We build fenced booths for painting planters and similar housings with water-borne paint, and the spraying is still done by hand.
We need a six-axis spray painting robot arm, with its riser and its gun mount, to serve two turning stations in each booth.

1. Volume: 300 robots a year.
2. Payload 6 kg at the tool flange. Reach 1.8 m from the waist axis to the wrist centre, to the nearest 10 mm.
3. The arm swings at least 140° each way. The waist, shoulder and elbow reach at least 90°/s.
4. With gun and hoses fitted, the wrist bends at least 100° up and down, and the gun turns at least 150° each way.
5. The flange returns to a taught point within ±0.5 mm.
6. Total mass with riser and gun is at most 190 kg. One crane hook must lift the arm off its mounting.
7. The riser is welded to a steel pad 300 mm square and puts the robot's foot 150 to 200 mm above it. The foot must also fit our existing plates, which have four M16 threads on a 230 mm square.
8. Tool flange to ISO 9409-1-63-4-M6.
9. The arm brings paint at 3 bar, and atomising and pilot air at 6 bar, to a small automatic air spray gun. Our hoses are 10, 8 and 6 mm outside.
10. Overspray and wash water must stay out of the joints and the electrics. No solvent paint is used.
11. Supply is 220 V three-phase. The cabinet with the drives stands outside, and all its lines plug in at the base.
12. Every axis holds when power fails. Waist, shoulder and elbow have mechanical stops at both ends that catch a full-speed runaway.
13. Axis positions survive a power cut, also while the backup supply is being serviced.

We machine, fabricate and assemble in house. Regular suppliers cover castings, forgings, mouldings, extrusions, gears, sheet metal, heat treatment, finishing and bought drives.

The designer's answer:

## What 6 kg at 1.8 m asks

The payload weighs 60 N. Stretched out, the flange is 1.80 m from the shoulder, so the payload alone gives 60 × 1.80 = 108 N·m there. The arm's own weight matters more. I therefore keep the heavy drives near the base and make the castings beyond the turret of aluminium.

The reach is 120 mm from waist to shoulder, 700 mm of upper arm, and √(185² + 960²) = 978 mm from elbow to wrist centre: 1,798 mm.

Nine lines must pass the waist, and four leads must pass the forearm's roll joint. That settles the drives as much as torque does.

## Where the motors go

| Choice | Alternative | Why it loses |
|---|---|---|
| Upper arm 700, elbow to wrist 978 | Two links of 839 | About 22 kg of elbow and drives move out 139 mm: 30 N·m more on the shoulder |
| Waist motor 96 mm off axis, hollow reducer | Motor on the axis | It fills the place of the 33 mm harness, which would then loop outside through 310° |
| Roll motor below, belt to a hollow reducer | Motor in line | It blocks the four wrist leads |
| Pitch motor in the wrist arm's root, long belt | Motor on the pitch axis | Its 108 mm of body and encoder would stick out beside the gun |
| Twist motor in the tilting wrist body | Shafts and bevel gears through the wrist | More gear lash at the gun; the price of my choice is two exposed lead loops |

Shoulder and elbow motors lie on their axes and drive their reducers directly. Power and signal trunks enter the upper arm from the other side.

## Six drives

Demand is an estimate for the stretched arm with gun and payload: weight plus 2 rad/s², times 1.3.

| Axis | Motor | Total ratio | Demand, N·m | Rated / peak, N·m | Speed |
|---|---|---|---|---|---|
| Waist | 1.5 kW | 122 | 205 | 490 / 1225 | 106°/s |
| Shoulder | 1.5 kW | 121 | 810 | 600 / 1500 | 135°/s |
| Elbow | 1 kW | 126 | 287 | 245 / 612 | 128°/s |
| Roll | 400 W | 76.5 | 15 | 51 / 127 | 168°/s |
| Pitch | 100 W | 100 | 15 | 21 / 44 | 324°/s |
| Twist | 100 W | 50 | 1 | 11 / 33 | 504°/s |

With that margin, shoulder and elbow exceed their rated torque while accelerating at full stretch, but stay well inside peak. A painting program must not keep accelerating there.

At 106°/s the waist motor turns at 106/6 × 121.7 = 2,150 rpm, while its rating implies 1,500 W / 7.2 N·m = 208 rad/s, or 1,990 rpm. Shoulder, pitch and twist also pass their rated motor speed at the top. The motors' torque curves must confirm these speeds.

The three main joints use cycloidal reducers and the outer three use strain wave units. Their output bearings are the joint bearings.

## Waist gears around a cable tube

A 27-tooth pinion drives a 101-tooth gear, module 1.5, on the reducer's hollow input. At peak the tooth force is 1,225 / 32.54 / 0.0758 = 500 N. Each gear's tooth spaces are 0.08 mm wide of nominal. The 0.16 mm of lash becomes 0.16 / 75.75 / 32.54 × 1,921 = 0.12 mm at the outstretched flange.

A fixed steel tube of 39 mm bore leads the harness through the grease room. An acetal bush at its mouth keeps the twisting lines off the steel edge.

## Castings and the joints between them

Base and turret are ductile iron: their mass hardly loads an axis. An iron upper arm would weigh about 37 kg instead of 14, and add some 80 N·m at the shoulder.

The upper arm is a cored box with 9 mm nominal walls. Its narrow middle is 56 × 116 mm outside. Taken as a square-cornered box, its section modulus is 74,000 mm³, so a blow on the shoulder's stop, estimated at 50 kN × 0.113 m = 5,650 N·m, gives at most 76 MPa against a yield of about 165.

Twelve M10 screws at 38 kN hold the arm to the shoulder reducer by friction: 12 × 38 kN × 0.15 × 0.052 m = 3,550 N·m, against an estimated 3,000 in an emergency stop. A steel ring spreads the heads' load on the aluminium.

## A pulley that reaches over its bearing

The pitch belt pulls with about 90 N. A plain pulley outside the bearing boss would put at least 175 N on the outer bearing. A bell-shaped one brings the belt back over that bearing, which then carries 90 × 12.75 / 10 = 115 N. The motor's pulley has a flange on both sides, the second a loose steel disc, so the long belt can't walk off.

## How 300 a year are made

| Pieces | Material | Process and what it asks |
|---|---|---|
| Base, turret | Ductile iron | Sand cast and milled; draft, 3 mm stock, cores with prints |
| Upper arm, elbow and roll housings, forearm tube, wrist arm, belt cover | A356, heat-treated to T6 | Sand cast, then milled; the same rules |
| Riser tube and plate | S235 | Sawn tube, laser-cut plate; faced and reamed after welding |
| Waist gears | 16MnCr5 | Turned, hobbed, case-hardened, ground |
| Pulleys, roll sleeve | 6061-T6 | Turned; pulleys grooved and keyed ones broached |
| Wrist body, gun holder, yoke | 6061-T6 | Milled; holder turned first |
| Cable tube, pitch shaft, tool flange | C45 | Turned, then milled or drilled |
| Stop post; gun post | 42CrMo4; stainless 303 | Turned; gun post also milled |
| Plates, stays, stop dog, motor plates | S235 | Laser-cut; harness stay bent |
| Clamp rings | C45 | Laser-cut |
| Cable bracket, belt flange | DC01 | Laser-cut; bracket bent |
| Hub and roll covers | 5052 | Laser-cut |
| Hose guides, bush, cell holder | Acetal | Milled or turned |
| Gaskets | NBR, foam | Cut from sheet |

Sand patterns suit 300 sets a year and allow cored, closed links; die-casting tools would serve few pieces. Servos, reducers, bearings, seals, belts, connectors, valve and gun are bought.

## Lines that twist, and paint that must stay out

Motor cables are rated for 360° of twist a metre. The waist gives them 155° / 0.555 m = 280°/m, and roll 153° / 0.475 m = 320°/m. Paint and air hoses run outside beyond the turret, in saddles that are open underneath, so the hoses go in sideways with their fittings on.

Lip seals and O-rings close five of the reducers, and the roll unit has its own seals. A V-ring wipes the waist gap, and gaskets and slit grommets close the covers. The motors are not flameproof, which limits the robot to water-borne paint.

## Building and opening it

The turret takes its lip seal, the centre gear with its bearings, the reducer, the base and the cable tube, in that order. Shoulder, upper arm, elbow, forearm and wrist follow. Each part of the harness is threaded before the glands on its way are closed. Its ends are joined to the connector plate outside the base, so the plate also comes out with lines and clip attached.

Either encoder cell can be changed while the other feeds the encoders through its diode. Both belts are tensioned by sliding the motor plates.

## Check against the brief

| Need | Verdict |
|---|---|
| 300 a year | The chosen processes suit it; milling and assembly hours for six robots a week have to be worked out against the shop's capacity |
| 6 kg payload | Met on peak torque, with 810 of 1,500 N·m at the shoulder; continuous duty at full stretch to be tested |
| 1.8 m reach | Met: 1,798 mm |
| Swing 140° | Met: 155° each way; the reach over both turning stations has to be worked out from the booth's layout |
| 90°/s | Met: it takes at most 1,890 rpm, within each motor's rated speed; the top speeds of 106, 135 and 128°/s are to be tested |
| Wrist bend 100° | Limits are 118° down, set by the gun, and 120° up; hose slack at both ends to be tested |
| Gun turn 150° | **Missed:** the hoses allow 180° for roll and twist together, so 150° both ways holds only within 30° of roll. Before release, a hose clamp on the wrist arm must separate the gun's turn from roll. Its place and the slack on both sides of it have to be worked out, and the hoses tested with the wrist bent |
| ±0.5 mm | To be tested; no joint has an output encoder |
| 190 kg | Met: 166 kg, estimated |
| One-hook lift | The M10 eyebolt is rated for 230 kg and the arm weighs about 148 kg; its thread in the cast aluminium elbow, and how the arm hangs once the eye has moved for the elbow's second stop, are to be tested |
| Pad, foot height, 230 mm square | Met: 260 mm tube, 175 mm, four 18 mm holes |
| Tool flange | Met: 80 mm across, 40 mm H7 recess, four M6 on 63 mm, 6 mm dowel hole |
| Paint and air | Unions fit all three hoses; pressure to be tested |
| Sealing | To be tested |
| 220 V, plugs at the base | Met: 220 V servos; two multipole connectors and three hose unions on the base |
| Holding without power | A brake on every motor; holding to be tested |
| End stops | Waist and shoulder have both, to be tested. **Elbow missed:** it has only the downward stop. Before release, a second stop post with its buffer must go on the elbow housing for the upward end and be tested at full speed; the hoses and the lifting eye, which now take up its place, must move, and a path has to be worked out that keeps the hoses from between the upper arm's lug and the buffer over the whole swing |
| Positions kept | Met: either of the two cells feeds the encoders alone, for about 2,400 mAh / 0.3 mA = 8,000 h |

The model still lacks the hose clamp on the wrist arm and the elbow's second stop, and still has the hoses and the lifting eye in that stop's place.

Other trade-offs: a polyurethane stop is renewed after one full-speed blow. Reducer heights and some bolt rings must be checked against the suppliers' drawings before patterns are cut. The upper arm's two reducer seats lie 700 mm apart and need gauging on every casting.

design.py (build123d, millimetres) builds the pieces and their assembly, and ends with product, the parts list, where each made piece names the folder of its shop programs. Its other words: bodies: what moves as one, the first standing still; joins: how the copies of a body hold; joints: a tree, each at 0 in the pose drawn; couples: gears, screws, belts and cables; cables: drawn only; order: each copy with the way it comes from, and how far; show: about six seconds of the product at work; stands: false if it is held, hung or bolted down; mounted: what a wall, door or bench holds; carries: the load of its use; yearly: how many are made in a year; spec: the ratings, loads, sizes and flows of such a product; drives: what moves each axis; tools: tool points with their payload; unit: two parts of one bought reducer or screw. Part 1 of 5:

FILE: design.py
"""Six-axis spray painting robot, 6 kg at 1.8 m, on its riser and with its gun.

Each link has its own frame: X forward, Y toward the side of the shoulder and elbow motors, Z up.
"""
import math
from bisect import bisect
from functools import cache
from itertools import accumulate
from typing import NamedTuple

from build123d import *


# ---------------------------------------------------------------- axes
RISER_H, BASE_H = 175, 172
SHOULDER_X, SHOULDER_Z = 120, 179
UPPER_ARM, ELBOW_RISE, FOREARM, WRIST = 700, 185, 960, 123
BASE_HEADING = 150
POSE = {"waist": 30, "shoulder": 13, "elbow": -20, "roll": 15, "pitch": 10, "twist": -15}
LIMITS = {"waist": (-155, 155), "shoulder": (-130, 68), "elbow": (-75, 110), "roll": (-153, 153), "pitch": (-130, 120), "twist": (-360, 360)}

# ---------------------------------------------------------------- foundry and machine shop
STOCK, DRAFT, LEAD_IN, EDGE_BREAK, DRILL_POINT = 3, 1.5, 0.5, 0.3, 140
PITCH = {3: 0.5, 4: 0.7, 5: 0.8, 6: 1, 8: 1.25, 10: 1.5, 16: 2, 32: 1.5}  # M32 is the thread of a cable gland, to EN 60423
CLEARANCE = {3: 3.4, 4: 4.5, 5: 5.5, 6: 6.6, 8: 9, 10: 11, 16: 18}
COUNTERBORE = {3: 6.5, 4: 8, 5: 9.5, 6: 11, 8: 15, 10: 18, 16: 32}
CAP_HEAD = {3: (5.5, 2.5), 4: (7, 3), 5: (8.5, 4), 6: (10, 5), 8: (13, 6), 10: (16, 8), 16: (24, 14)}  # ISO 4762: head, key
BUTTON_HEAD = {3: (5.7, 2), 4: (7.6, 2.5), 5: (9.5, 3)}  # ISO 7380: head, key
KEYWAY = {3: (1.8, 1.4), 5: (3, 2.3), 6: (3.5, 2.8)}  # DIN 6885: depth in the shaft, in the hub
O_RING_GROOVE = (2.7, 1.5)  # for a 2 mm cord: squeezed by a quarter, and filled to 78%
NOTCH_W, NOTCH_DEPTH = 6, 6  # at each joint's zero a gauge plate enters a notch in both links


# ---------------------------------------------------------------- bought drives
class Servo(NamedTuple):
    """Flange face on z = 0, shaft toward -z, sockets toward +x."""
    frame: float
    length: float
    flange: float
    pilot: float
    pilot_h: float
    circle: float
    bolt: int
    shaft: float
    shaft_l: float
    shoulder: float
    key: int
    key_l: float
    end_screw: int
    cap: float
    cap_h: float
    socket: float
    encoder_socket: float
    grams: float


SERVO_130 = Servo(130, 158, 12, 110, 5, 145, 8, 22, 40, 7, 6, 25, 6, 64, 26, 20, 14, 7600)
SERVO_110 = Servo(110, 146, 10, 95, 4, 130, 8, 19, 35, 6, 6, 20, 6, 58, 22, 20, 14, 5200)
SERVO_60 = Servo(60, 92, 7, 50, 3, 70, 5, 14, 30, 4, 5, 16, 5, 52, 18, 15, 12, 1600)
SERVO_40 = Servo(40, 90, 5, 30, 2.5, 46, 4, 8, 25, 4, 3, 8, 3, 36, 18, 15, 12, 600)
SERVO_SEAL = (SERVO_130.shaft + 4, 42, 7)  # the oil seal in the nose of the 130 frame


class Reducer(NamedTuple):
    """Back of the case's flange on z = 0, output toward +z."""
    # Outer diameters, ratios, ratings and the strain wave units' flange rings are the type's; heights and other bolt rings are to be checked against the maker's drawing
    flange: float
    flange_t: float
    pilot: float
    pilot_h: float
    case: float
    case_h: float
    circle: float
    count: int
    bolt: int
    out: float
    out_h: float
    out_circle: float
    out_count: int
    out_bolt: int
    out_thread: float
    bore: float
    face_ring: float = 0


CYCLO_50C = Reducer(222, 22, 182, 13, 182, 48, 204, 8, 8, 150, 55, 125, 9, 10, 19, 62, 105)
CYCLO_60N = Reducer(183, 18, 153, 26, 153, 34, 168, 12, 8, 132, 42, 104, 12, 10, 17, 43, 70)
CYCLO_25N = Reducer(133, 14, 113, 22, 113, 30, 123, 16, 5, 94, 38, 70, 12, 8, 15, 38, 50)
WAVE_25 = Reducer(110, 16, 70, 8, 90, 30, 102, 12, 4, 85, 48, 77, 16, 4, 11, 44)
WAVE_17 = Reducer(79, 16, 48, 3, 63, 31, 71, 6, 4, 38, 34, 27, 6, 5, 10, 32, 12)
INPUT_WEB = 6  # what an input gear has between the motor's shaft and the head of its screw
MODULE, PINION_TEETH, WHEEL_TEETH, BACKLASH = 1.5, 27, 101, 0.08
BELT_PITCH, BELT_W, BELT_BACK, PITCH_LINE, GROOVE_W, GROOVE_DEPTH = 5, 9, 1.7, 0.57, 3.2, 2.2  # HTD 5M
ROLL_TEETH, ROLL_CENTRES = (24, 36), 74.4  # belt 300-5M
PITCH_TEETH, PITCH_CENTRES = (16, 32), 314.7  # belt 750-5M

# ---------------------------------------------------------------- riser and base
RISER_D, RISER_WALL, RISER_PLATE_T, RISER_PLATE = 260, 8, 22, (-175, 140, -138, 138)
BONDING_AT = (-84, 126)
FOOT, FOOT_T, ANCHOR_SQUARE, BARREL_R, BARREL_IN = 270, 20, 230, 128, 114
BASE_DOWELS = [(75, 120), (75, -120)]
LOCATOR_D, LOCATOR_SHANK, LOCATOR_H, LOCATOR_LAND = 10, 8, 10, 2.5
BASE_PIN = (LOCATOR_D, LOCATOR_H, LOCATOR_SHANK, LOCATOR_H)  # diameter and length of the head, and of the shank
DECK_Z = (102, BASE_H - CYCLO_50C.out_h)
BOX_X, BOX_HALF, BOX_H, BOX_WALL = -186, 97, 142, 14
PLATE, PLATE_T, PLATE_WINDOW, GASKET_T, GASKET_GAP = (182, 138), 5, (154, 106), 1, 0.85
PANEL, PANEL_AT, PANEL_WINDOW = (72, 96), (-144, 92, 87), (44, 78)
CONNECTORS = [(-4, 3), (-56, -5)]  # on the plate: across, down from its middle
CONNECTOR_SCREWS, CONNECTOR_CUTOUT, SOCKET_H, HOOD_H = (32, 83), (35, 62), 29, 57  # Han 10B
UNIONS = {"paint": ((62, 28), 10, 19), "air": ((42, 8), 8, 17), "pilot": ((33, 34), 6, 14)}  # place on the plate, hose, spanner size
UNION_COLLAR, UNION_NUT, UNION_END, CAP_NUT = 5, 4, 13, 11
EARTH_AT, BOARD_AT, BOARD, BOARD_SCREWS, STANDOFF_H = (66, 1), (48, -31), (48, 30, 1.6), 40, 8
CELL_D, CELL_L = 16, 52  # ER14505, over its tabs, side wire and sleeve
CELL_BOX, CELL_POCKET, CELL_PAD = (38, 74, 22), (33, 52.6, 18), (30, 40, 3)
BOARD_PLUGS = [(-7, -8), (7, -8), (0, 9)]  # two cells, and the line to the encoders
CELL_LOOPS = [[(-138, 10, 120), (-138, 10, 94)], [(-132, 18, 120), (-132, 18, 94)]]  # corners of the slack in the cells' leads
EARTH_LOOP = [(-28, 66, 12), (-80, 42, 12), (-72, 32, 70)]  # corners of the slack in the earth lead from connector plate to base
CABLE_TUBE_D, CABLE_TUBE_BORE, CABLE_TUBE_Z, CABLE_TUBE_FLANGE = 45, 39, (-10, 138), (72, 5)
BUSH_D, BUSH_BORE, BUSH_T = 74, 38, 8
BUNDLE_D, LANES = 33, {  # where each line lies in the bundle that passes the waist, and its diameter
    "waist power": (-9, 8.5, 8), "waist encoder": (-3, 13, 6), "shoulder power": (9.5, 8, 8), "shoulder encoder": (4, 13, 6),
    "power": (4, -9.5, 12), "signal": (-8, -6, 13), "paint": (11, -1, 10), "air": (2.5, 4, 8), "pilot": (-4.5, 3, 6)}
CLIP_W, CLIP_BAND, CLIP_LINING, CLIP_SPACER_H = 15, 1, 2, 30  # DIN 3016 clips
LEADS_D, TRUNKS_D, PITCH_LEADS_D, TWIST_LEAD_D = 18, 26, 12, 8  # the bundles in them
STAY_L, STAY_H, STAY_T, STAY_AT, STAY_CLIP = 110, 66, 5, (-30, 41), 101  # the bent bar that carries the base's clip
WAIST_LOOP = [(0, 0, 88), (0, 0, 62), (18, 90, 12), (110, 6, 22), (58, -78, 32), (-8, -88, 50), (-42, -3.5, 54.5)]  # corners of the bundle's slack turn in the base
V_RING_SEAT = (239, 8)  # its diameter, and its depth under the turret
STOP_RIB, WAIST_BLOCK, SHOULDER_BLOCK = (0, -156, 23), (25, 25, 30), (36, 24, 30)  # blocks: across, along the joint's axis, thick
STOP_MARGIN, BLOCK_FLOOR = 1.5, 5  # degrees from the end of a range to its block; what lies under the head of the block's screw

# ---------------------------------------------------------------- turret
WAIST_MOTOR_X, WAIST_MOTOR_Z = -MODULE * (PINION_TEETH + WHEEL_TEETH) / 2, 70
WAIST_MOTOR_RING = 116  # the O-ring under the motor's flange
GEAR_Z, GEAR_W, GEAR_ROOM, GEAR_BORE = 30, 16, (162, 48), 60
CENTRE_BEARING, CENTRE_COLLAR = (78, 10), 67  # two bearings 6812; the shaft between the gear and the lower one
CENTRE_BEARING_Z = (GEAR_ROOM[1], CYCLO_50C.pilot_h - 1 - CENTRE_BEARING[1])  # in the turret, and flush in the reducer's carrier
CENTRE_RELIEF, CENTRE_END_PLAY = (72, 1), 0.5  # the room behind each inner ring, and under the lower outer ring
PINION_L, PINION_W, PINION_HUB = 34, 18, 35
WAIST_MOTOR_PAD = [(-158, 66.5, 7), (-158, 50, 7), (-140, 31, 7), (-37, 31, 7), (-37, 66.5, 7)]
CHEEK_R, CHEEK_Y, SHOULDER_MOTOR_Y = 105, (-33, -80), -15
PROW = [(96, 6), (146, 12), (190, 72), (223, 152), (211, 157), (180, 92), (150, 68), (96, 52)]
PROW_Y, SIDE_PAD_Y = 66, 131
DOG_Z, DOG_T, DOG_BAR, DOG_TONGUE, DOG_SPAN, DOG_DOWEL_SPAN, DOG_DOWEL_L = 24, 25, (116, 26), (40, 51), 88, 58, 32
STOP_R, STOP_EAR_R, STOP_EAR_FLAT = 113, 21, 7  # the shoulder's stops: from its axis; their ears, and the flat's distance from an ear's middle
STOP_LUG, STOP_LUG_Z, STOP_LUG_Y = (36, 40), -16, -82
NECK_D, NECK_BORE, NECK_Z, GROMMET_LIP, GROMMET_SPREAD = (57, 50), 42, (72, 82), 3, 1.15  # where the harness leaves the waist; its lines stand so much further apart there
SHELF_Z, SHELF_T, SHELF_SCREWS, SHELF_CLIP_AT, SHELF_GUIDE_AT = 57, 5, [(-42, -104), (-64, -91)], (6, -170), (-69, -180)
SHELF = [(-74, -82), (-74, -122), (-104, -136), (-104, -192), (16, -192), (16, -152), (-33, -134), (-33, -98), (-57, -82)]
SHELF_SEAT = [(-72, -132, 7.5), (-38, -132, 7.5), (-38, -101, 7.5), (-59, -87, 7.5), (-72, -87, 7.5)]

# ---------------------------------------------------------------- upper arm: x along it, y0, y1 across the joint, front, rear, fullness, parting
ARM_ROWS = [(-100, -182, -120, -100, 100, 5, 0), (10, -182, -120, -99, 99, 5, 0), (100, -178, -112, -84, 80, 5, 0),
            (200, -162, -92, -76, 62, 5, 0), (300, -146, -77, -67, 54, 5, 0), (400, -134, -71, -63, 50, 5, 0),
            (500, -126, -70, -64, 52, 5, 0), (600, -121, -70, -68, 62, 5, 0), (690, -120, -71, -72, 72, 5, 0),
            (772, -120, -71, -72, 72, 5, 0)]
ARM_ENDS, ARM_WALL = dict(start=(100, "y"), end=(72, "y")), 9


class Hub(NamedTuple):
    """An end of the upper arm: its place and radius, and the y of its inner face, of its clamp ring and of its cover."""
    x: float
    r: float
    inner: float
    web: float
    outer: float
    mouth: float
    ring_t: float
    reducer: Reducer


SHOULDER_HUB = Hub(0, 84, -116, -138, -186, 130, 4, CYCLO_60N)
ELBOW_HUB = Hub(UPPER_ARM, 61, -67, -84, -124, 92, 3, CYCLO_25N)
HUB_PILOT, COVER_T = 6, 3
GLAND_D, GLAND_BORE, GLAND_H, GLAND_THREAD, GROMMET_T = 40, 34, 20, 9, 10  # M40 x 1.5
TRUNKS = {"power": (0, 7, LANES["power"][2]), "signal": (0, -6.5, LANES["signal"][2])}  # where the two trunks lie side by side, and their diameters
WRIST_LEADS = {"pitch": [(7, 0, 6), (-7, 0, 6)], "twist": [(0, 5, 8), (0, -5, 8)]}  # power and encoder, in the roll sleeve

# ---------------------------------------------------------------- elbow: x forward, belly, deck, half widths, fullness, parting
ELBOW_ROWS = [(10, -70, 70, -30, 30, 6, 0), (90, -76, 73, -32, 32, 6, 0), (170, -58, 63, -41, 41, 6, 0),
              (240, -21, 58, -46, 46, 6, 0), (300, 26, 62, -46, 46, 6, 0), (334, 53, 68, -38, 38, 6, 0)]
ELBOW_R, ELBOW_HALF = 80, 35
ELBOW_RECESS = [(160, -26, 10), (272, 30, 6), (186, 14, 10)]
ELBOW_POCKET = [(130, -40, 12), (175, -24, 12), (258, 34, 8), (130, 42, 12)]
HEAD_X, HEAD_FLOOR = (300, 350), 315
HEAD = [(-38, -113, 24), (38, -113, 24), (0, 0, 72)]  # circles that the head's outline runs round, from the roll axis
NOSE, NOSE_L, NOSE_RIM, NOSE_SEAT = [(-5.3, -8, 64), (5.3, -8, 64), (0, 0, 70)], 52, 14, 26
NOSE_SCREWS = [(63, 0), (31.5, 54.5), (-31.5, 54.5), (-63, 0), (-56, -58), (-34, -125), (34, -125), (56, -58)]
NOSE_DOWELS, ROLL_PLATE, ROLL_PLATE_SPAN = [(-56, -90), (56, -90)], (95, 74, 6), 80
NOSE_PIN, NOSE_PIN_LAND = (5, 6, 5, 8), 1.2  # the diamond pin that clocks the roll housing about its dowel
ROLL_COVER, ROLL_COVER_X, ROLL_WINDOW, FOAM_T, FOAM_GAP = (96, 78), HEAD_X[0] + 1, (66, 60, 22), 3, 2
COVER_SEAT_DROP = 56  # from the roll axis: the cover's seat opens into the motor's window
JUNCTION_AT, CLAMP_AT, VALVE_AT, BRACKET_AT = (48, 0, 82), (117, 42, -46), (318, 75, 160), (325, 0, 259)
CLAMP, CLAMP_SPAN, CLAMP_HOLES, CLAMP_HOLES_Z = (62, 52, 30), 50, [(-12, 10.5), (1, 8.5), (12, 6.5)], 18
BRACKET_L, BRACKET_W, BRACKET_DROP, BRACKET_SIDE, BRACKET_T, BRACKET_BEND = 128, 90, 104, (-88, -34, 82), 2, 2
BRACKET_NOSE, BRACKET_HOLE = 22, 32.5  # the hole takes an M32 connector
ELBOW_STOP_R, ELBOW_STOP_MARGIN, ELBOW_LUG_R, ELBOW_LUG_Y = 96, 28, 19, -40
STOP_POST_D, STOP_SOCKET, BUFFER_D, BUFFER_H = 22, 36, 50, 20
STOP_BOSS = [(0, 0, BUFFER_D / 2), (-18, -3, BUFFER_D / 2)]  # under the buffer, and from there to the hub
LIFTING_LEAN = 60  # the eyebolt's seat faces so many degrees back from the top of the elbow's hub

# ---------------------------------------------------------------- forearm and wrist
TUBE_X = HEAD_X[1] + NOSE_SEAT - WAVE_25.flange_t + WAVE_25.out_h
TUBE_L, TUBE_R, TUBE_WALL, TUBE_WEB, TUBE_PILOT, SPIGOT = 162, (62, 57, 65), 6, 12, 4, (100, 4)
SLEEVE_D, SLEEVE_BORE, SLEEVE_L = 27, 23, 112
BLADE_L = FOREARM - TUBE_X - TUBE_L
BLADE_ROWS = [(6, -42, 54, -39, 39, 4, 0), (32, -48, 88, -44, 44, 4, 0), (60, -50, 118, -47, 47, 4, 0), (85, -50, 121, -47, 47, 4, 0),
              (125, -44, 119, -47, 47, 4, 0), (190, 2, 115, -47, 47, 4, 0), (260, 36, 112, -46, 46, 4, 0),
              (385, 40, 107, -46, 46, 4, 0), (436, 40, 107, -46, 46, 4, 0)]
BLADE_END, BLADE_WALL, BELT_COVER_WALL, SPLIT_Y, ROOT_T = (46, "y"), 6, 4.5, 80, 14
COVER_SIDE_SCREWS, COVER_END_SCREWS = [(x, z) for x in (130, 230, 325) for z in (-35, 35)], [*((39, z) for z in (-20, 20)), (BLADE_L + 37, 0)]
COVER_SCREWS, COVER_BOSS_L = [*COVER_SIDE_SCREWS, *COVER_END_SCREWS], 14
COVER_BOSS_ROOTS = [*((0, math.copysign(COVER_BOSS_L, z)) for _, z in COVER_SIDE_SCREWS),  # from each screw into its wall
                    *((math.copysign(COVER_BOSS_L, x - BLADE_L), 0) for x, _ in COVER_END_SCREWS)]
BELT_FLANGE_T = 2
PITCH_MOTOR_X, PITCH_MOTOR_Y, PITCH_UNIT_Y, PITCH_PLATE, PITCH_PLATE_SCREWS = BLADE_L - PITCH_CENTRES, 70, 64, (50, 72, 5), (28, 60)
PITCH_BEARING, PITCH_BEARING_Y, BEARING_BOSS_D, BEARING_BOSS_Y = (22, 7), (73, 83), 30, 91.5  # two bearings 608
CIRCLIP_GROOVE, PITCH_SEAL_W = (23, 1.1), 5  # DIN 472
LEAD_OUT_LEAN = 40
LEAD_OUT = Plane((166, -20, 0), x_dir=(0, 0, 1), z_dir=Vector(0, -1).rotate(Axis.Z, LEAD_OUT_LEAN))  # where the twist motor's leads leave the blade
WRIST_GLAND_D, WRIST_GLAND_BORE, LEAD_OUT_BOSS, PITCH_CLIP_AT = 32, 22, 44, (170, 50, -30)  # M32 x 1.5
PRY_NOTCH = (9, 3)  # in the rim of the blade's root: wide, deep
WRIST_D, EAR_R, EAR_Y, TWIST_MOTOR_X, FLANGE_T = 80, 26, (21, 32), 59, 15
TWIST_UNIT_X = WRIST - FLANGE_T - WAVE_17.out_h
LEAD_STAY = [(22, -28), (22, -46), (14, -58), (-48, -58), (-48, -72), (26, -72), (58, -40), (58, -28)]
LEAD_STAY_SCREWS, TWIST_CLIP_Z = [(29, -33.5), (51, -33.5)], -65
FLANGE_D, FLANGE_CIRCLE, FLANGE_RECESS, RECESS_DEPTH, FLANGE_SPIGOT = 80, 63, 40, 6, 10  # ISO 9409-1-63-4-M6
HOLDER_D, HOLDER_L, HOLDER_CUP, POST_AT, POST_D, POST_DROP, POST_L = 78, 87, (48, 38), 37, 12, 62, 92
YOKE, YOKE_BAR, YOKE_GAP, YOKE_PIVOT, YOKE_TURN, GUN_DIP = (84, 20, 60), 12, 60.1, 48, 35, 20
TENON_W, TENON_L, GUN_PIN_D, GUN_PIN_R = 10, 4, 5, 7.5  # they clock the yoke on the post and the gun in the yoke
TENON_RELIEF = 0.5  # the post seats on the end of its tenon, and its shoulders stand clear of the yoke


# ================================================================ shapes that many pieces share
WAYS = {"+X": (1, 0, 0), "-X": (-1, 0, 0), "+Y": (0, 1, 0), "-Y": (0, -1, 0), "+Z": (0, 0, 1), "-Z": (0, 0, -1)}


def face(way, x=0, y=0, z=0):
    """The plane through a point that looks along an axis, out of the metal."""
    return Plane((x, y, z), x_dir=(0, 1, 0) if way[1] == "X" else (1, 0, 0), z_dir=WAYS[way])


def swung(on, angle, plane):
    """A plane that is given in the frame of another, and is turned about that one's normal."""
    return Plane(on.location * Rot(Z=angle) * plane.location)


def polar(r, angle):
    return r * math.cos(math.radians(angle)), r * math.sin(math.radians(angle))


def ring(circle, count, start=None):
    """Points on a bolt circle; they straddle the x axis unless start is given."""
    return [polar(circle / 2, (180 / count if start is None else start) + 360 * k / count) for k in range(count)]


def grid(w, h):
    return [(-w / 2, -h / 2), (w / 2, -h / 2), (w / 2, h / 2), (-w / 2, h / 2)]


def pair(span):
    return [(-span / 2, 0), (span / 2, 0)]


def corners(x0, x1, y0, y1, r):
    """The four circles that a rounded rectangle runs round."""
    return [(x0 + r, y0 + r, r), (x1 - r, y0 + r, r), (x1 - r, y1 - r, r), (x0 + r, y1 - r, r)]


def centred(w, h, r):
    return corners(-w / 2, w / 2, -h / 2, h / 2, r)


def grown(circles, by):
    return [(x, y, r + by) for x, y, r in circles]


def hull(circles):
    """The face inside a band drawn tight round circles (x, y, r), which are listed anticlockwise."""
    if len(circles) == 1:
        return Face(Wire.make_circle(circles[0][2], Plane((*circles[0][:2], 0))))
    after = [*circles[1:], circles[0]]
    normals = [math.degrees(math.atan2(b[1] - a[1], b[0] - a[0]) - math.acos((a[2] - b[2]) / math.dist(a[:2], b[:2]))) for a, b in zip(circles, after)]
    on = lambda c, angle: Vector(c[:2]) + Vector(polar(c[2], angle))
    edges = []
    for k, (a, b) in enumerate(zip(circles, after)):
        come, go = normals[k - 1], normals[k]
        edges += [Edge.make_three_point_arc(on(a, come), on(a, come + (go - come) % 360 / 2), on(a, go)), Edge.make_line(on(a, go), on(b, go))]
    return Face(Wire(edges))


def turned(profile, on=Plane.XY, blend=0):
    """A profile of (radius, height) revolved about the plane's normal; blend rounds its corners."""
    with BuildPart() as part:
        with BuildSketch(Plane(on.origin, x_dir=on.x_dir, z_dir=-on.y_dir)) as sketch:
            with BuildLine():
                Polyline(*[p for k, p in enumerate(profile) if p != profile[k - 1]], close=True)
            make_face()
            if blend:
                fillet(sketch.vertices().filter_by(lambda v: v.X > 0), blend)
        revolve(axis=Axis(on.origin, on.z_dir))
    return part.part


def sleeve(bore, d, z0, z1, edge=0):
    """The profile of a plain ring, its outer edges broken by edge."""
    return [(bore / 2, z0), (d / 2 - edge, z0), (d / 2, z0 + edge), (d / 2, z1 - edge), (d / 2 - edge, z1), (bore / 2, z1)]


def drafted(on, circles, up, down=0, edge=0, draft=DRAFT):
    """A cast block that rises and falls from a plane, with draft and rounded outer edges."""
    with BuildPart() as part:
        for height, way in ((up, on.z_dir), (down, -on.z_dir)):
            if height:
                outline = on * hull(circles)
                extrude(outline if way == on.z_dir else -outline, height, taper=draft)
                if edge:
                    fillet(part.faces().sort_by(Axis(on.origin, way))[-1].edges(), edge)
    return part.part


def cast_on(part, solid, blend=4):
    """Joins a solid to the casting that is being built, with a fillet all round."""
    add(solid)
    fillet(part.edges(Select.NEW), blend)


def ridged(on, r, z0, z1):
    """A slab whose faces rise to a ridge on the parting, for draft; r from the parting it reaches from z0 to z1."""
    crown = r * math.tan(math.radians(DRAFT))
    with BuildPart() as part:
        with BuildSketch(Plane(on.origin, x_dir=on.x_dir, z_dir=-on.y_dir)):
            Polygon((0, z0 - crown), (2 * r, z0 + crown), (2 * r, z1 - crown), (0, z1 + crown), (-2 * r, z1 - crown), (-2 * r, z0 + crown), align=None)
        extrude(amount=2 * r, both=True)
    return part.part


def boss(on, r, z0, z1, edge=2):
    """A round boss that lies in the parting and is drawn along the plane's x."""
    crown = r * math.tan(math.radians(DRAFT))
    with BuildPart() as part:
        add(turned(sleeve(0, 2 * r, z0 - crown - 1, z1 + crown + 1, edge + crown + 1), on))
        add(ridged(on, r, z0, z1), mode=Mode.INTERSECT)
    return part.part


def section(x, y0, y1, z0, z1, n, mid, slope, side):
    """The outline across X at x: y0 to y1 wide at height mid, z0 to z1 high. n: 2 an ellipse, 3 full, 6 nearly square; (above, below) if they differ. Both halves lean in from mid by slope, the draft."""
    y, half, edges = (y0 + y1) / 2, (y1 - y0) / 2, []
    for high, power in zip((z1 - mid, z0 - mid), n if isinstance(n, tuple) else (n, n)):
        if abs(high) < 1e-6:
            edges.append(Edge.make_line((x, y1, mid), (x, y0, mid)))
            continue
        lean = min(slope * abs(high), 0.6 * half)
        turns = [k * math.pi / 400 for k in range(401)]
        rise = [abs(math.sin(t)) ** (2 / power) if 0 < k < 400 else 0 for k, t in enumerate(turns)]
        fine = [Vector(x, y + (half - lean * r) * math.copysign(abs(math.cos(t)) ** (2 / power), math.cos(t)), mid + high * r) for t, r in zip(turns, rise)]
        run = [0, *accumulate((b - a).length for a, b in zip(fine, fine[1:]))]
        spots = [(bisect(run, s := run[-1] * k / 12) - 1, s) for k in range(1, 12)]
        points = [fine[0], *(fine[i] + (fine[i + 1] - fine[i]) * ((s - run[i]) / (run[i + 1] - run[i])) for i, s in spots), fine[-1]]
        ways = [Vector(0, -lean, way * high).normalized() * (run[-1] / 12) for way in (1, -1)]
        edges.append(Edge.make_spline(points, ways, parameters=list(range(13)), scale=False))
    return Wire([edges[side < 0], Edge.make_line((x, y0, mid), (x, y1, mid))] if side else edges)


def rounded(s, depth, how):
    """Rows that close the end s over depth: a "dome", a barrel about "y" or "z" (which narrows at its tip, for draft), or "flat" with an edge of that radius."""
    x, y0, y1, z0, z1, n, mid = s
    y, out = (y0 + y1) / 2, []
    for f in (0.12, 0.2, 0.3, 0.4, 0.5, 0.6, 0.7, 0.8, 0.87, 0.93, 0.97, 0.99, 1):
        fy, fz = {"dome": (f, f), "y": (1, f), "z": (f, 1 - (1 - f) ** 4 * 1.3), "flat": (1, 1)}[how]
        edge = abs(depth) * (1 - f) * (how == "flat")
        out.append((x + depth * (1 - math.sqrt(1 - f * f)), y + (y0 - y) * fy + edge, y + (y1 - y) * fy - edge, mid + (z0 - mid) * fz + edge, mid + (z1 - mid) * fz - edge, n, mid))
    return out


def even(rows):
    """Rows at even steps, on curves that pass through the given ones and never overshoot them: a loft through uneven sections bulges."""
    flat = [(*r[:5], *(r[5] if isinstance(r[5], tuple) else (r[5], r[5])), r[6]) for r in rows]
    steps = [math.hypot(b[0] - a[0], max(abs(v - u) for u, v in zip(a[1:5], b[1:5]))) for a, b in zip(flat, flat[1:])]
    rates = [[(v - u) / h for u, v in zip(a, b)] for a, b, h in zip(flat, flat[1:], steps)]
    slopes = [rates[0], *([2 * p * q / (p + q) if p * q > 0 else 0 for p, q in zip(a, b)] for a, b in zip(rates, rates[1:])), rates[-1]]
    out, count = [], min(max(round(sum(steps) / 15), 20), 40)
    for i in range(count):
        s, k = i * sum(steps) / (count - 1), 0
        while k < len(steps) - 1 and s > steps[k]:
            s, k = s - steps[k], k + 1
        t, h = s / steps[k], steps[k]
        r = [(1 + 2 * t) * (1 - t) ** 2 * a + t * (1 - t) ** 2 * h * p + t * t * (3 - 2 * t) * b + t * t * (t - 1) * h * q for a, b, p, q in zip(flat[k], flat[k + 1], slopes[k], slopes[k + 1])]
        out.append((*r[:5], (r[5], r[6]), r[7]))
    return out


def laid(rows, wall, start, end, past):
    rows = [(*r[:5], r[5] if len(r) > 5 else 2.5, r[6] if len(r) > 6 else (r[3] + r[4]) / 2) for r in rows]
    if wall:
        slope = lambda k, i: (rows[min(k + 1, len(rows) - 1)][i] - rows[max(k - 1, 0)][i]) / (rows[min(k + 1, len(rows) - 1)][0] - rows[max(k - 1, 0)][0])
        rows = [(r[0], *(r[i] + wall * math.hypot(1, slope(k, i)) * (1 if i % 2 else -1) for i in range(1, 5)), *r[5:]) for k, r in enumerate(rows)]
    for way, how in ((1, start), (-1, end)):
        first, rest = (rows[0], rows[1:]) if way > 0 else (rows[-1], rows[-2::-1])
        first = (first[0] + way * (wall if how else -past * bool(wall)), *first[1:])
        rows = ((rounded(first, way * max(how[0] - wall, 1), how[1]) if how else [first]) + rest)[::way]
    return even(rows)


def body(rows, wall=0.0, start=None, end=None, side=0, past=1.0, draft=1.5, at=Plane.XY):
    """A smooth solid along X through rows (x, y0, y1, z0, z1, n, mid); n and mid may be left off; mid = z0 (a flat bottom) is for solid bodies with square or dome ends only.
    start, end: (depth, "dome", "y", "z" or "flat") closes that end inside the first or last x, round or with an edge radius, and the next row lies further in than depth; None cuts it square and leaves it open.
    With wall: the room inside, which runs past an open end. side: 1 or -1 gives only what lies above or below mid; a room then reaches 1 past it, so that a half shell is the one less the other. at: where X, Y and Z lie."""
    rows = [(*r[:6], r[6] - side * bool(wall)) for r in laid(rows, wall, start, end, past)]
    near = [(rows[max(k - 1, 0)], rows[min(k + 1, len(rows) - 1)]) for k in range(len(rows))]
    steep = [min(math.hypot(1, max(abs(b[1] - a[1]), abs(b[2] - a[2])) / (b[0] - a[0])), 4) for a, b in near]
    return Solid.make_loft([at * section(*r, math.tan(math.radians(draft)) * s, side) for r, s in zip(rows, steep)])


# ================================================================ machined features
class Seat(NamedTuple):
    """A round recess. fit: H7. core: the diameter that is open already."""
    on: Plane
    d: float
    depth: float
    fit: bool = False
    core: float = 0

    def cutters(self):
        r, lead = self.d / 2, LEAD_IN * self.fit
        return [turned([(0, -self.depth), (r, -self.depth), (r, -lead), (r + lead, 0), (0, 0)], self.on)]


class Pocket(NamedTuple):
    """A flat floor inside an outline, round an island if there is one."""
    on: Plane
    outline: list
    depth: float
    island: list = None

    def cutters(self):
        floor = Face(hull(self.outline).outer_wire(), [hull(self.island).outer_wire()] if self.island else [])
        return [Solid.extrude(self.on * floor, -self.on.z_dir * self.depth)]


class FaceGroove(NamedTuple):
    """A round groove in a face; without width and depth, it is that of an O-ring."""
    on: Plane
    inner: float
    width: float = O_RING_GROOVE[0]
    depth: float = O_RING_GROOVE[1]

    def cutters(self):
        return [turned(sleeve(self.inner, self.inner + 2 * self.width, -self.depth, 0), self.on)]


class BoreGroove(NamedTuple):
    """A circlip's groove in a bore, from the plane down."""
    on: Plane
    d: float
    depth: float

    def cutters(self):
        return [turned(sleeve(0, self.d, -self.depth, 0), self.on)]


class Holes(NamedTuple):
    """Drilled holes. thread: the depth that is tapped. sink: diameter and height of a counterbore whose floor is the plane. fit: reamed H7. point: the drill's angle."""
    on: Plane
    points: list
    d: float
    depth: float
    thread: float = 0
    sink: tuple = None
    fit: bool = False
    point: float = DRILL_POINT

    @property
    def drill(self):
        return round(self.d - PITCH[self.d] + 0.01, 1) if self.thread else round(self.d - 0.2, 1) if self.fit else self.d

    @property
    def tip(self):
        return self.depth + self.fit + self.drill / 2 / math.tan(math.radians(self.point / 2))

    def cutters(self):
        r, full = self.d / 2, self.thread or self.depth
        wide, high = self.sink or (self.d, 0)
        lead = 0.3 * self.fit
        hole = [(0, -self.tip), (self.drill / 2, -self.depth - self.fit), (self.drill / 2, -full), (r, -full), (r, -lead), (r + lead, 0)] if self.depth else [(0, 0)]
        one = turned([*hole, *([(wide / 2, 0), (wide / 2, high)] if high else []), (0, high)])
        return [self.on.location * Pos(x, y) * one for x, y in self.points]


def facing(on, d, core=0, stock=2 * STOCK):
    """A round face, milled down to the plane."""
    return Seat(on.offset(stock), d, stock, core=core)


def pad(on, outline, stock=2 * STOCK, island=None):
    """A flat face of any outline, milled down to the plane."""
    return Pocket(on.offset(stock), outline, stock, island)


def slot(on, start, end, width, depth):
    """A round-ended slot between two points."""
    return Pocket(on, [(*start, width / 2), (*end, width / 2)], depth)


def zero_notch(on, start, end, depth=NOTCH_DEPTH):
    return slot(on, start, end, NOTCH_W, depth)


def tapped(on, points, size, engaged, sink=None):
    """The tap goes two pitches past the screw's tip, and the drill two more."""
    thread = math.ceil(2 * (engaged + 2 * PITCH[size])) / 2
    return Holes(on, points, size, thread + 2 * PITCH[size], thread, sink)


def machine(features):
    """Cuts the features, one by one, from the part that is being built."""
    for feature in features:
        add(feature.cutters(), mode=Mode.SUBTRACT)


class Bolts(NamedTuple):
    """A set of screws. The plane is the tapped face, and the heads bear grip above it."""
    on: Plane
    points: list
    size: int
    length: float
    grip: float
    kind: str = "ISO4762"

    def holes(self, sink=None):
        return tapped(self.on, self.points, self.size, self.length - self.grip, sink)

    def passing(self, under_heads, sunk=0):
        """The clearance holes in the piece that is held, counterbored sunk deep."""
        return Holes(under_heads, self.points, CLEARANCE[self.size], self.grip + 1, sink=(COUNTERBORE[self.size], sunk) if sunk else None)

    def places(self, height=None):
        return [self.on.location * Pos(x, y, self.grip if height is None else height) for x, y in self.points]


def motor_bolts(on, servo, length):
    return Bolts(on, ring(servo.circle, 4), servo.bolt, length, servo.flange)


def case_bolts(on, unit, length):
    return Bolts(on, ring(unit.circle, unit.count), unit.bolt, length, unit.flange_t)


def output_bolts(unit, length, grip):
    return Bolts(face("+Z", z=unit.out_h), ring(unit.out_circle, unit.out_count, 0), unit.out_bolt, length, grip)


def end_bolt(servo, length, grip):
    return Bolts(face("-Z", z=-servo.shaft_l), [(0, 0)], servo.end_screw, length, grip)


def ring_seat(on, inner, width=2):
    """The recess of a 2 mm O-ring between two faces, which squeeze it by a quarter."""
    return Seat(on, inner + 2 * width, O_RING_GROOVE[1])


def grease_plugs(on, points):
    return Bolts(on, points, 10, 10, 0, "ISO4026")


def clip_bolts(on, points=((0, 0),), length=10):
    return Bolts(on, points, 6, length, 2 * CLIP_BAND)


def clip_eye(bundle):
    """The middle of a clip's loop, looking along the bundle; the clip's screw is at the origin."""
    r = bundle / 2 + CLIP_LINING + CLIP_BAND
    return face("+Y", -r - 7, 0, r)


def servo_sockets(s):
    """Where the power and the encoder socket stand, with their threads' diameters."""
    return (face("+X", s.frame / 2, 0, round(0.62 * s.length)), s.socket), (face("+X", s.cap / 2, 0, s.length + s.cap_h / 2), s.encoder_socket)


def block_flat(on, block, reach):
    """The flat that a stop block stands on, milled from the side to which the plane's y points, and reach wide."""
    across, high = block[0] / 2 + 5.5, block[1] / 2
    return pad(swung(on, 0, face("+Y", y=-high - 1)), corners(-across, across, -reach, 0, 5.5), 2 * high + 2 * STOCK)


def block_bolt(on):
    return Bolts(on, [(0, 0)], 5, 12, BLOCK_FLOOR, "ISO7380")


def stop_socket(on):
    return [pad(on, grown(STOP_BOSS, 1), 10), Seat(on, STOP_POST_D, STOP_SOCKET, fit=True)]


# The post is 0.04 tight. Its bore lets the air out of the socket, and its thread takes the puller.
STOP_POST = [(0, -STOP_SOCKET), (STOP_POST_D / 2 - LEAD_IN, -STOP_SOCKET), (STOP_POST_D / 2 + 0.02, 2 - STOP_SOCKET),
             (STOP_POST_D / 2 + 0.02, BUFFER_H - 1), (STOP_POST_D / 2 - 1, BUFFER_H), (0, BUFFER_H)]
STOP_POST_BORE = Holes(face("+Z", z=BUFFER_H), [(0, 0)], 10, BUFFER_H + STOP_SOCKET + 1, thread=12)


def make_stop_post():
    """The steel pin inside the elbow's stop buffer, pressed deep into the casting."""
    # Its bar is sold tempered to a yield of 750 MPa. A buffer that was hit is renewed
    with BuildPart() as part:
        add(turned(STOP_POST))
        machine([STOP_POST_BORE])
    return part.part


# ================================================================ riser
ANCHOR_BOLTS = Bolts(face("+Z"), grid(ANCHOR_SQUARE, ANCHOR_SQUARE), 16, 40, FOOT_T + 1)
BONDING_BOLT = Bolts(face("-Z", *BONDING_AT, -RISER_PLATE_T), [(0, 0)], 10, 16, 0)  # takes the cell's earthing strap
# Sunk screws in these holes draw the welded riser onto the mill's table
RISER_HOLES = [Holes(face("+Z", z=STOCK), grid(140, 140), d, depth, point=118) for d, depth in ((16, 10), (CLEARANCE[6], RISER_PLATE_T + STOCK + 1))]
RISER_PLATE_CUTS = [tapped(face("+Z"), ANCHOR_BOLTS.points, 16, RISER_PLATE_T), tapped(face("+Z"), [BONDING_AT], BONDING_BOLT.size, RISER_PLATE_T),
                    Holes(face("+Z"), BASE_DOWELS, LOCATOR_SHANK, LOCATOR_H + 1, fit=True)]


def make_riser_tube():
    with BuildPart() as part:
        with BuildSketch():
            Circle(RISER_D / 2)
            Circle(RISER_D / 2 - RISER_WALL, mode=Mode.SUBTRACT)
        extrude(amount=RISER_H - RISER_PLATE_T)
    return part.part


def riser_plate_outline():
    with BuildSketch() as sketch:
        add(hull(corners(*RISER_PLATE, 8)))
        Circle(20, mode=Mode.SUBTRACT)  # vent
    return sketch.sketch


def make_riser_plate():
    """Its top is faced, and its holes are cut, after it is welded to the tube."""
    with BuildPart() as part:
        extrude(riser_plate_outline(), -RISER_PLATE_T)
        machine([*RISER_HOLES, *RISER_PLATE_CUTS])
    return part.part


# ================================================================ base
BOX_FACE, PANEL_FACE = face("-X", BOX_X, 0, BOX_H / 2), face("+Y", *PANEL_AT)
PLATE_BOLTS = Bolts(BOX_FACE, [*grid(170, 124), *pair(170), (0, 62), (0, -62)], 5, 12, PLATE_T + GASKET_GAP, "ISO7380")
PANEL_BOLTS = Bolts(PANEL_FACE, grid(58, 60), 4, 12, PLATE_T + GASKET_GAP, "ISO7380")
CABLE_TUBE_BOLTS = Bolts(face("-Z", z=DECK_Z[0]), ring(60, 4), 5, 12, CABLE_TUBE_FLANGE[1])
WAIST_OUTPUT_BOLTS = output_bolts(CYCLO_50C, 30, DECK_Z[1] - DECK_Z[0])
# The dog meets one of two blocks on the flanks of the stop rib.
WAIST_STOPS = [swung(face("+Z", z=BASE_H - 2 - WAIST_BLOCK[1] / 2), end + side * STOP_MARGIN,
                     Plane((-side * (DOG_TONGUE[0] / 2 + WAIST_BLOCK[2]), SIDE_PAD_Y + DOG_T / 2), x_dir=(0, side, 0), z_dir=(side, 0, 0))) for end, side in zip(LIMITS["waist"], (-1, 1))]
WAIST_BLOCK_HOLES = [block_bolt(on).holes() for on in WAIST_STOPS]
# Grease goes in on the motor side of each cycloidal reducer and pushes the old fill through it, out of a drain on the output side
WAIST_DRAIN = grease_plugs(face("+Y", -10, 116, 109), [(0, 0)])
DECK_PLUGS = Bolts(face("+Z", z=DECK_Z[1] + 5), ring(196, 4), 8, 8, 0, "ISO4026")
DECK_HOLES = tapped(DECK_PLUGS.on.offset(1), DECK_PLUGS.points, 8, 24)  # they hold the casting on the mill and are plugged afterwards
BASE_EARTH_BOLT = Bolts(face("-Z", z=DECK_Z[0]), [(-45, 0)], 5, 8, 1)
BASE_CUTS = [
    pad(face("-Z"), corners(BOX_X - 20, FOOT / 2 + 15, -FOOT / 2 - 15, FOOT / 2 + 15, 26)),
    facing(face("-Z", z=DECK_Z[0]), 150),
    WAIST_OUTPUT_BOLTS.passing(face("-Z", z=DECK_Z[0])),
    CABLE_TUBE_BOLTS.holes(),
    BASE_EARTH_BOLT.holes(),
    ring_seat(face("-Z", z=DECK_Z[0]), CABLE_TUBE_D, O_RING_GROOVE[0]),
    Holes(face("-Z"), BASE_DOWELS, LOCATOR_D, LOCATOR_H + 1, fit=True),
    ANCHOR_BOLTS.passing(face("-Z")),
    facing(face("+Z", z=BASE_H - 2), 2 * BARREL_R + 8, core=2 * BARREL_IN - 8),
    Seat(face("+Z", z=BASE_H), *V_RING_SEAT, core=2 * BARREL_IN - 8),
    zero_notch(face("+Z", z=BASE_H - 2), (BARREL_IN, 0), (BARREL_R, 0)),
    facing(face("+Z", 0, STOP_RIB[1] + 6, BASE_H - 2), 80),
    *[block_flat(on, WAIST_BLOCK, 22) for on in WAIST_STOPS],
    Holes(face("+Z", WAIST_DRAIN.on.origin.X, 48.5, DECK_Z[1]), [(0, 0)], 5, 9),
    facing(face("+Z", z=DECK_Z[1] + 3), CYCLO_50C.out + 16),
    Seat(face("+Z", z=DECK_Z[1] + 3), CYCLO_50C.out, 3, fit=True),
    ring_seat(face("+Z", z=DECK_Z[1]), CYCLO_50C.face_ring),
    Seat(face("+Z", z=DECK_Z[1] - 1.5), CABLE_TUBE_D, DECK_Z[1] - DECK_Z[0], fit=True),
    Holes(face("+Z", z=FOOT_T - 2), ANCHOR_BOLTS.points, CLEARANCE[16], 0, sink=(COUNTERBORE[16], 10)),
    pad(BOX_FACE, centred(2 * BOX_HALF + 30, BOX_H + 30, 26)),
    Pocket(BOX_FACE, centred(*PLATE_WINDOW, 8), BOX_WALL + 2),
    PLATE_BOLTS.holes(),
    pad(PANEL_FACE, corners(-PANEL[0] / 2 - 20, PANEL[0] / 2 + 1, -PANEL[1] / 2 - 20, PANEL[1] / 2 + 1, 7)),
    Pocket(PANEL_FACE, centred(*PANEL_WINDOW, 7), BOX_WALL),
    PANEL_BOLTS.holes(),
    WAIST_DRAIN.holes(sink=(14, 14))._replace(depth=66),
]


@cache
def base_blank():
    """Foot, barrel, connector box and stop rib as cast; the flask parts at the underside."""
    parting = Plane.XY.offset(-STOCK)
    with BuildPart() as part:
        add(drafted(parting, [(0, 0, BARREL_R + 2)], BASE_H + 2 * STOCK - 2, draft=1.2))
        add(drafted(parting, corners(BOX_X - 5, -40, -BOX_HALF, BOX_HALF, 10), BOX_H + STOCK, edge=3, draft=1.2))
        fillet(part.edges(Select.NEW).filter_by(lambda e: e.center().Z > 0), 6)
        add(drafted(parting, [STOP_RIB, (0, -BARREL_IN + 10, STOP_RIB[2])], BASE_H + 2 * STOCK - 2, draft=1.2))
        fillet(part.edges(Select.NEW).filter_by(lambda e: 0 < e.center().Z < BASE_H), 6)
        add(drafted(parting, centred(FOOT, FOOT, (FOOT - ANCHOR_SQUARE) / 2), FOOT_T + STOCK, edge=2))
        fillet(part.edges(Select.NEW).filter_by(lambda e: e.center().Z > 0), 3)
    return part.part


@cache
def base_rooms():
    """The cable room with the connector box, under the deck, and the reducer's well above it."""
    with BuildPart() as part:
        add(drafted(Plane.XY.offset(-STOCK), [(0, 0, BARREL_IN + 2)], DECK_Z[0] + 0.5, 25, edge=6))
        add(drafted(Plane.XY.offset(10), corners(BOX_X + BOX_WALL, -50, -BOX_HALF + 14, BOX_HALF - 14, 8), BOX_H - 22, draft=0) - turned(sleeve(0, 2 * BARREL_R, DECK_Z[0] - 12, BASE_H)))
        extrude(BOX_FACE.offset(30) * hull(centred(PLATE_WINDOW[0] - 6, PLATE_WINDOW[1] - 6, 8)), -50)
    return part.part, drafted(face("-Z", z=BASE_H + 2), [(0, 0, BARREL_IN + 1)], BASE_H - DECK_Z[1] - 3.5, edge=6, draft=2)


def make_base():
    with BuildPart() as part:
        add(base_blank())
        add(base_rooms(), mode=Mode.SUBTRACT)
        machine([DECK_HOLES, *BASE_CUTS, *WAIST_BLOCK_HOLES])
    return part.part


PLATE_FRONT = face("+Z", z=PLATE_T)
SOCKET_BOLTS = Bolts(PLATE_FRONT, [(x + u, y + v) for x, y in CONNECTORS for u, v in grid(*CONNECTOR_SCREWS)], 4, 10, 4.5)
EARTH_BOLT = Bolts(PLATE_FRONT, [EARTH_AT], 5, 16, 0)
STANDOFFS = [(BOARD_AT[0] + x, BOARD_AT[1]) for x, _ in pair(BOARD_SCREWS)]
STAY_BOLTS = Bolts(face("-Z", *STAY_AT), [(0, 26), (0, 56)], 5, 10, STAY_T)
CONNECTOR_PLATE_CUTS = [tapped(PLATE_FRONT, points, size, PLATE_T) for points, size in (
    (SOCKET_BOLTS.points, 4), (STANDOFFS, 3), ([EARTH_AT, *((STAY_AT[0], STAY_AT[1] - up) for _, up in STAY_BOLTS.points)], 5))]

CELL_BOX_BOLTS = Bolts(face("-Z"), [(0, -32.5), (0, 32.5)], 3, 10, 5)
BATTERY_PANEL_CUTS = [CELL_BOX_BOLTS.holes()]


def lid_outline(size, bolts, windows=()):
    """A cover or gasket with its screw holes and windows (x, y, width, height, radius)."""
    with BuildSketch() as sketch:
        RectangleRounded(*size, 6)
        with Locations(*bolts.points):
            Circle(CLEARANCE[bolts.size] / 2, mode=Mode.SUBTRACT)
        for x, y, w, h, r in windows:
            with Locations((x, y)):
                RectangleRounded(w, h, r, mode=Mode.SUBTRACT)
    return sketch.sketch


def union_thread(hose):
    """M10, M12 and M14, all of 1 mm pitch, for hoses of 6, 8 and 10."""
    return hose + 4


def connector_plate_outline():
    with BuildSketch() as sketch:
        add(lid_outline(PLATE, PLATE_BOLTS, [(x, y, *CONNECTOR_CUTOUT, 2) for x, y in CONNECTORS]))
        for at, hose, _ in UNIONS.values():
            with Locations(at):
                Circle(union_thread(hose) / 2 + 0.2, mode=Mode.SUBTRACT)
    return sketch.sketch


def make_connector_plate():
    with BuildPart() as part:
        extrude(connector_plate_outline(), PLATE_T)
        machine(CONNECTOR_PLATE_CUTS)
    return part.part


BASE_CLIP_BOLT = clip_bolts(face("+Y", 0, STAY_T, STAY_CLIP))
HARNESS_STAY_CUTS = [STAY_BOLTS.passing(face("+Z", z=STAY_T)), tapped(BASE_CLIP_BOLT.on, BASE_CLIP_BOLT.points, BASE_CLIP_BOLT.size, STAY_T)]


def make_harness_stay():
    """It holds the base's clip on the connector plate: plate, clip and the ends of all lines come out together, as far as the slack turn lets them."""
    with BuildPart() as part:
        with BuildSketch(Plane.YZ) as side:
            Polygon((0, 0), (STAY_H, 0), (STAY_H, STAY_T), (STAY_T, STAY_T), (STAY_T, STAY_L), (0, STAY_L), align=None)
            fillet(side.vertices().sort_by_distance((0, 0))[0], 2 * STAY_T)
            fillet(side.vertices().sort_by_distance((STAY_T, STAY_T))[0], STAY_T)
        extrude(amount=CLIP_W / 2, both=True)
        machine(HARNESS_STAY_CUTS)
    return part.part


def make_connector_gasket():
    with BuildPart() as part:
        extrude(lid_outline(PLATE, PLATE_BOLTS, [(0, 0, *PLATE_WINDOW, 8)]), GASKET_T)
    return part.part


def make_battery_panel():
    with BuildPart() as part:
        extrude(lid_outline(PANEL, PANEL_BOLTS), PLATE_T)
        machine(BATTERY_PANEL_CUTS)
    return part.part


def make_panel_gasket():
    with BuildPart() as part:
        extrude(lid_outline(PANEL, PANEL_BOLTS, [(0, 0, *PANEL_WINDOW, 7)]), GASKET_T)
    return part.part


CELL_LEAD_HOLES = [(x, CELL_POCKET[1] / 2 - 4.5) for x, _ in pair(CELL_D)]  # over the cells' wired ends; their plugs pass these
CELL_BOX_CUTS = [
    Pocket(face("-Z"), centred(*CELL_POCKET[:2], 2.6), CELL_POCKET[2]),
    Holes(face("+Z", z=CELL_BOX[2]), CELL_LEAD_HOLES, 8, CELL_BOX[2] - CELL_POCKET[2] + 1),
    CELL_BOX_BOLTS.passing(face("+Z", z=CELL_BOX_BOLTS.grip), CELL_BOX[2] - CELL_BOX_BOLTS.grip),
]


def make_cell_holder():
    with BuildPart() as part:
        extrude(hull(centred(*CELL_BOX[:2], 6)), CELL_BOX[2])
        machine(CELL_BOX_CUTS)
    return part.part


BOARD_BOLTS = Bolts(face("+Z"), pair(BOARD_SCREWS), 3, 6, BOARD[2])


def make_battery_board():
    with BuildPart() as part:
        with BuildSketch():
            Rectangle(*BOARD[:2])
            with Locations(*BOARD_BOLTS.points):
                Circle(1.6, mode=Mode.SUBTRACT)
        extrude(amount=BOARD[2])
    return part.part


def cable_tube_profile():
    r, bore, (flange, t), (low, high) = CABLE_TUBE_D / 2 - 0.015, CABLE_TUBE_BORE, CABLE_TUBE_FLANGE, CABLE_TUBE_Z
    return [(r - LEAD_IN, low), (r, low + LEAD_IN), (r, -t), (flange / 2, -t), (flange / 2, 0), (r, 0), (r, high - 4), (r - 1.2, high), *bored(bore, low, high)]


BUSH_BOLTS = Bolts(face("-Z", z=-CABLE_TUBE_FLANGE[1]), ring(60, 4, 0), 4, 12, BUSH_T, "ISO7380")
CABLE_TUBE_CUTS = [CABLE_TUBE_BOLTS.passing(BUSH_BOLTS.on), tapped(BUSH_BOLTS.on, BUSH_BOLTS.points, BUSH_BOLTS.size, CABLE_TUBE_FLANGE[1])]


def make_cable_tube():
    with BuildPart() as part:
        add(turned(cable_tube_profile()))
        machine(CABLE_TUBE_CUTS)
    return part.part


def harness_bush_profile():
    r, seat, bore, deep = BUSH_D / 2, CABLE_TUBE_D / 2 + 0.1, BUSH_BORE / 2, 0.2 - CABLE_TUBE_Z[0] - CABLE_TUBE_FLANGE[1]
    return [(r, 0), (r, BUSH_T - LEAD_IN), (r - LEAD_IN, BUSH_T), (bore + 2.5, BUSH_T), (bore + 0.7, BUSH_T - 0.8), (bore, BUSH_T - 2.2), (bore, deep),
            (seat, deep), (seat, LEAD_IN), (seat + LEAD_IN, 0)]


HARNESS_BUSH_CUTS = [BUSH_BOLTS.passing(face("+Z", z=BUSH_T)), Holes(face("+Z", z=BUSH_T), CABLE_TUBE_BOLTS.points, COUNTERBORE[CABLE_TUBE_BOLTS.size], BUSH_T + 1)]


def make_harness_bush():
    """A slippery mouth, screwed under the cable tube's flange: the harness twists freely in it, and never meets the steel's edge."""
    with BuildPart() as part:
        add(turned(harness_bush_profile()))
        machine(HARNESS_BUSH_CUTS)
    return part.part


# ================================================================ turret
WAIST_MOTOR_FACE = face("+Z", WAIST_MOTOR_X, 0, WAIST_MOTOR_Z)
SHOULDER_MOTOR_FACE = face("+Y", SHOULDER_X, SHOULDER_MOTOR_Y, SHOULDER_Z)
SHOULDER_UNIT_FACE = face("-Y", SHOULDER_X, CHEEK_Y[1], SHOULDER_Z)
# The arm's lug meets a block on an ear of the cheek at each end of the shoulder's range.
SHOULDER_STOPS = [swung(SHOULDER_UNIT_FACE.offset(SHOULDER_BLOCK[1] / 2), 90 + end + side * STOP_MARGIN,
                        Plane((STOP_R, STOP_LUG_Z + side * (STOP_LUG[1] / 2 + SHOULDER_BLOCK[2])), x_dir=(side, 0, 0), z_dir=(0, -side, 0))) for end, side in zip(LIMITS["shoulder"], (-1, 1))]
SHOULDER_BLOCK_HOLES = [block_bolt(on).holes() for on in SHOULDER_STOPS]
FRONT_EAR, REAR_EAR = [(middle.X, middle.Z, STOP_EAR_R) for middle in (on.offset(-STOP_EAR_FLAT).origin for on in SHOULDER_STOPS)]
CHEEK = [(SHOULDER_X, SHOULDER_Z, CHEEK_R), *grown([REAR_EAR], -3), (30, 40, 17), (84, 34, 17), *grown([FRONT_EAR], -3)]
WAIST_CASE_BOLTS = case_bolts(face("-Z"), CYCLO_50C, 35)
WAIST_MOTOR_BOLTS = motor_bolts(WAIST_MOTOR_FACE, SERVO_130, 25)
SHOULDER_CASE_BOLTS = case_bolts(SHOULDER_UNIT_FACE, CYCLO_60N, 35)
SHOULDER_MOTOR_BOLTS = motor_bolts(SHOULDER_MOTOR_FACE, SERVO_130, 25)
DOG_BOLTS = Bolts(face("+Y", 0, SIDE_PAD_Y, DOG_Z), pair(DOG_SPAN), 8, 40, DOG_T)
DOG_DOWELS = Holes(DOG_BOLTS.on, pair(DOG_DOWEL_SPAN), 12, 18, fit=True)
WAIST_PLUGS = grease_plugs(face("+Y", 0, SIDE_PAD_Y, GEAR_ROOM[1] - 5.5), pair(76))
SHOULDER_PLUG = grease_plugs(face("+Z", SHOULDER_X, -47, SHOULDER_Z + CHEEK_R - 3), pair(24))
LEAD_CLIP_BOLT = Bolts(face("+Y", 18, CHEEK_Y[0] - 2, 152), [(0, 0)], 6, 40, CLIP_SPACER_H + 2 * CLIP_BAND)
SHELF_BOLTS = Bolts(face("+Z", z=SHELF_Z), SHELF_SCREWS, 6, 16, SHELF_T)
TURRET_PLUGS = Bolts(face("+Z", z=58), [(0, -115), (0, 115)], 8, 8, 0, "ISO4026")
TURRET_HOLES = Holes(TURRET_PLUGS.on.offset(3), TURRET_PLUGS.points, 8, 64, thread=16)  # they hold the casting on the mill and are plugged afterwards
CENTRE_SEAT = Seat(face("-Z", z=CENTRE_BEARING_Z[0]), CENTRE_BEARING[0] + 0.03, CENTRE_BEARING[1], fit=True)  # bearing 6812, G7: the load stands still on its outer ring, which slides in
SHOULDER_DATUM = Seat(SHOULDER_UNIT_FACE.offset(-36), 46, 16, fit=True)  # the motor side's seats are centred on this bore
TURRET_CUTS = [
    facing(face("-Z"), 2 * BARREL_R + 8, core=150),
    Seat(face("-Z"), CYCLO_50C.pilot, CYCLO_50C.pilot_h + 1, fit=True, core=150),
    Seat(face("-Z"), *GEAR_ROOM),
    CENTRE_SEAT,
    Seat(face("-Z", z=GEAR_ROOM[1] + 10), *CENTRE_RELIEF),
    Seat(face("-Z", z=GEAR_ROOM[1] + 11), 60, 7, fit=True),  # lip seal 45 x 60 x 7
    Seat(face("-Z", z=GEAR_ROOM[1] + 18), CABLE_TUBE_D + 2, NECK_Z[0] - GEAR_ROOM[1] - 18),
    WAIST_CASE_BOLTS.holes(),
    zero_notch(face("-Z"), (BARREL_R - 4, 0), (BARREL_R + 2, 0)),
    pad(WAIST_MOTOR_FACE, corners(-82, 67, -80, 80, 11)),
    Seat(WAIST_MOTOR_FACE, SERVO_130.pilot, SERVO_130.pilot_h + 1, fit=True),
    Seat(WAIST_MOTOR_FACE.offset(-6), 50, 45.5),
    FaceGroove(WAIST_MOTOR_FACE, WAIST_MOTOR_RING),
    facing(face("+Z", z=NECK_Z[1]), NECK_D[1] + 1),
    Seat(face("+Z", z=NECK_Z[1]), NECK_BORE, NECK_Z[1] - NECK_Z[0] + 1),
    WAIST_MOTOR_BOLTS.holes(),
    pad(SHELF_BOLTS.on, SHELF_SEAT),
    SHELF_BOLTS.holes(),
    SHOULDER_PLUG.holes(sink=(16, 4))._replace(depth=44),
    facing(SHOULDER_UNIT_FACE, CYCLO_60N.flange + 7, core=130),
    Seat(SHOULDER_UNIT_FACE, CYCLO_60N.pilot, CYCLO_60N.pilot_h + 1, fit=True, core=110),
    SHOULDER_DATUM,
    SHOULDER_CASE_BOLTS.holes(),
    *[block_flat(on, SHOULDER_BLOCK, 16) for on in SHOULDER_STOPS],
    zero_notch(SHOULDER_UNIT_FACE, (-STOP_LUG_Z, CHEEK_R - 7), (-STOP_LUG_Z, CHEEK_R + 3)),
    facing(SHOULDER_MOTOR_FACE, 176),
    Seat(SHOULDER_MOTOR_FACE, SERVO_130.pilot, 7, fit=True),
    Seat(SHOULDER_MOTOR_FACE.offset(-7), 55, 9, fit=True),  # lip seal 40 x 55 x 7
    SHOULDER_MOTOR_BOLTS.holes(),
    pad(face("+Y", 0, SIDE_PAD_Y, 33), centred(150, 70, 11)),
    DOG_BOLTS.holes(),
    DOG_DOWELS,
    LEAD_CLIP_BOLT.holes(sink=(16, 4)),
    WAIST_PLUGS.holes()._replace(depth=63),
]
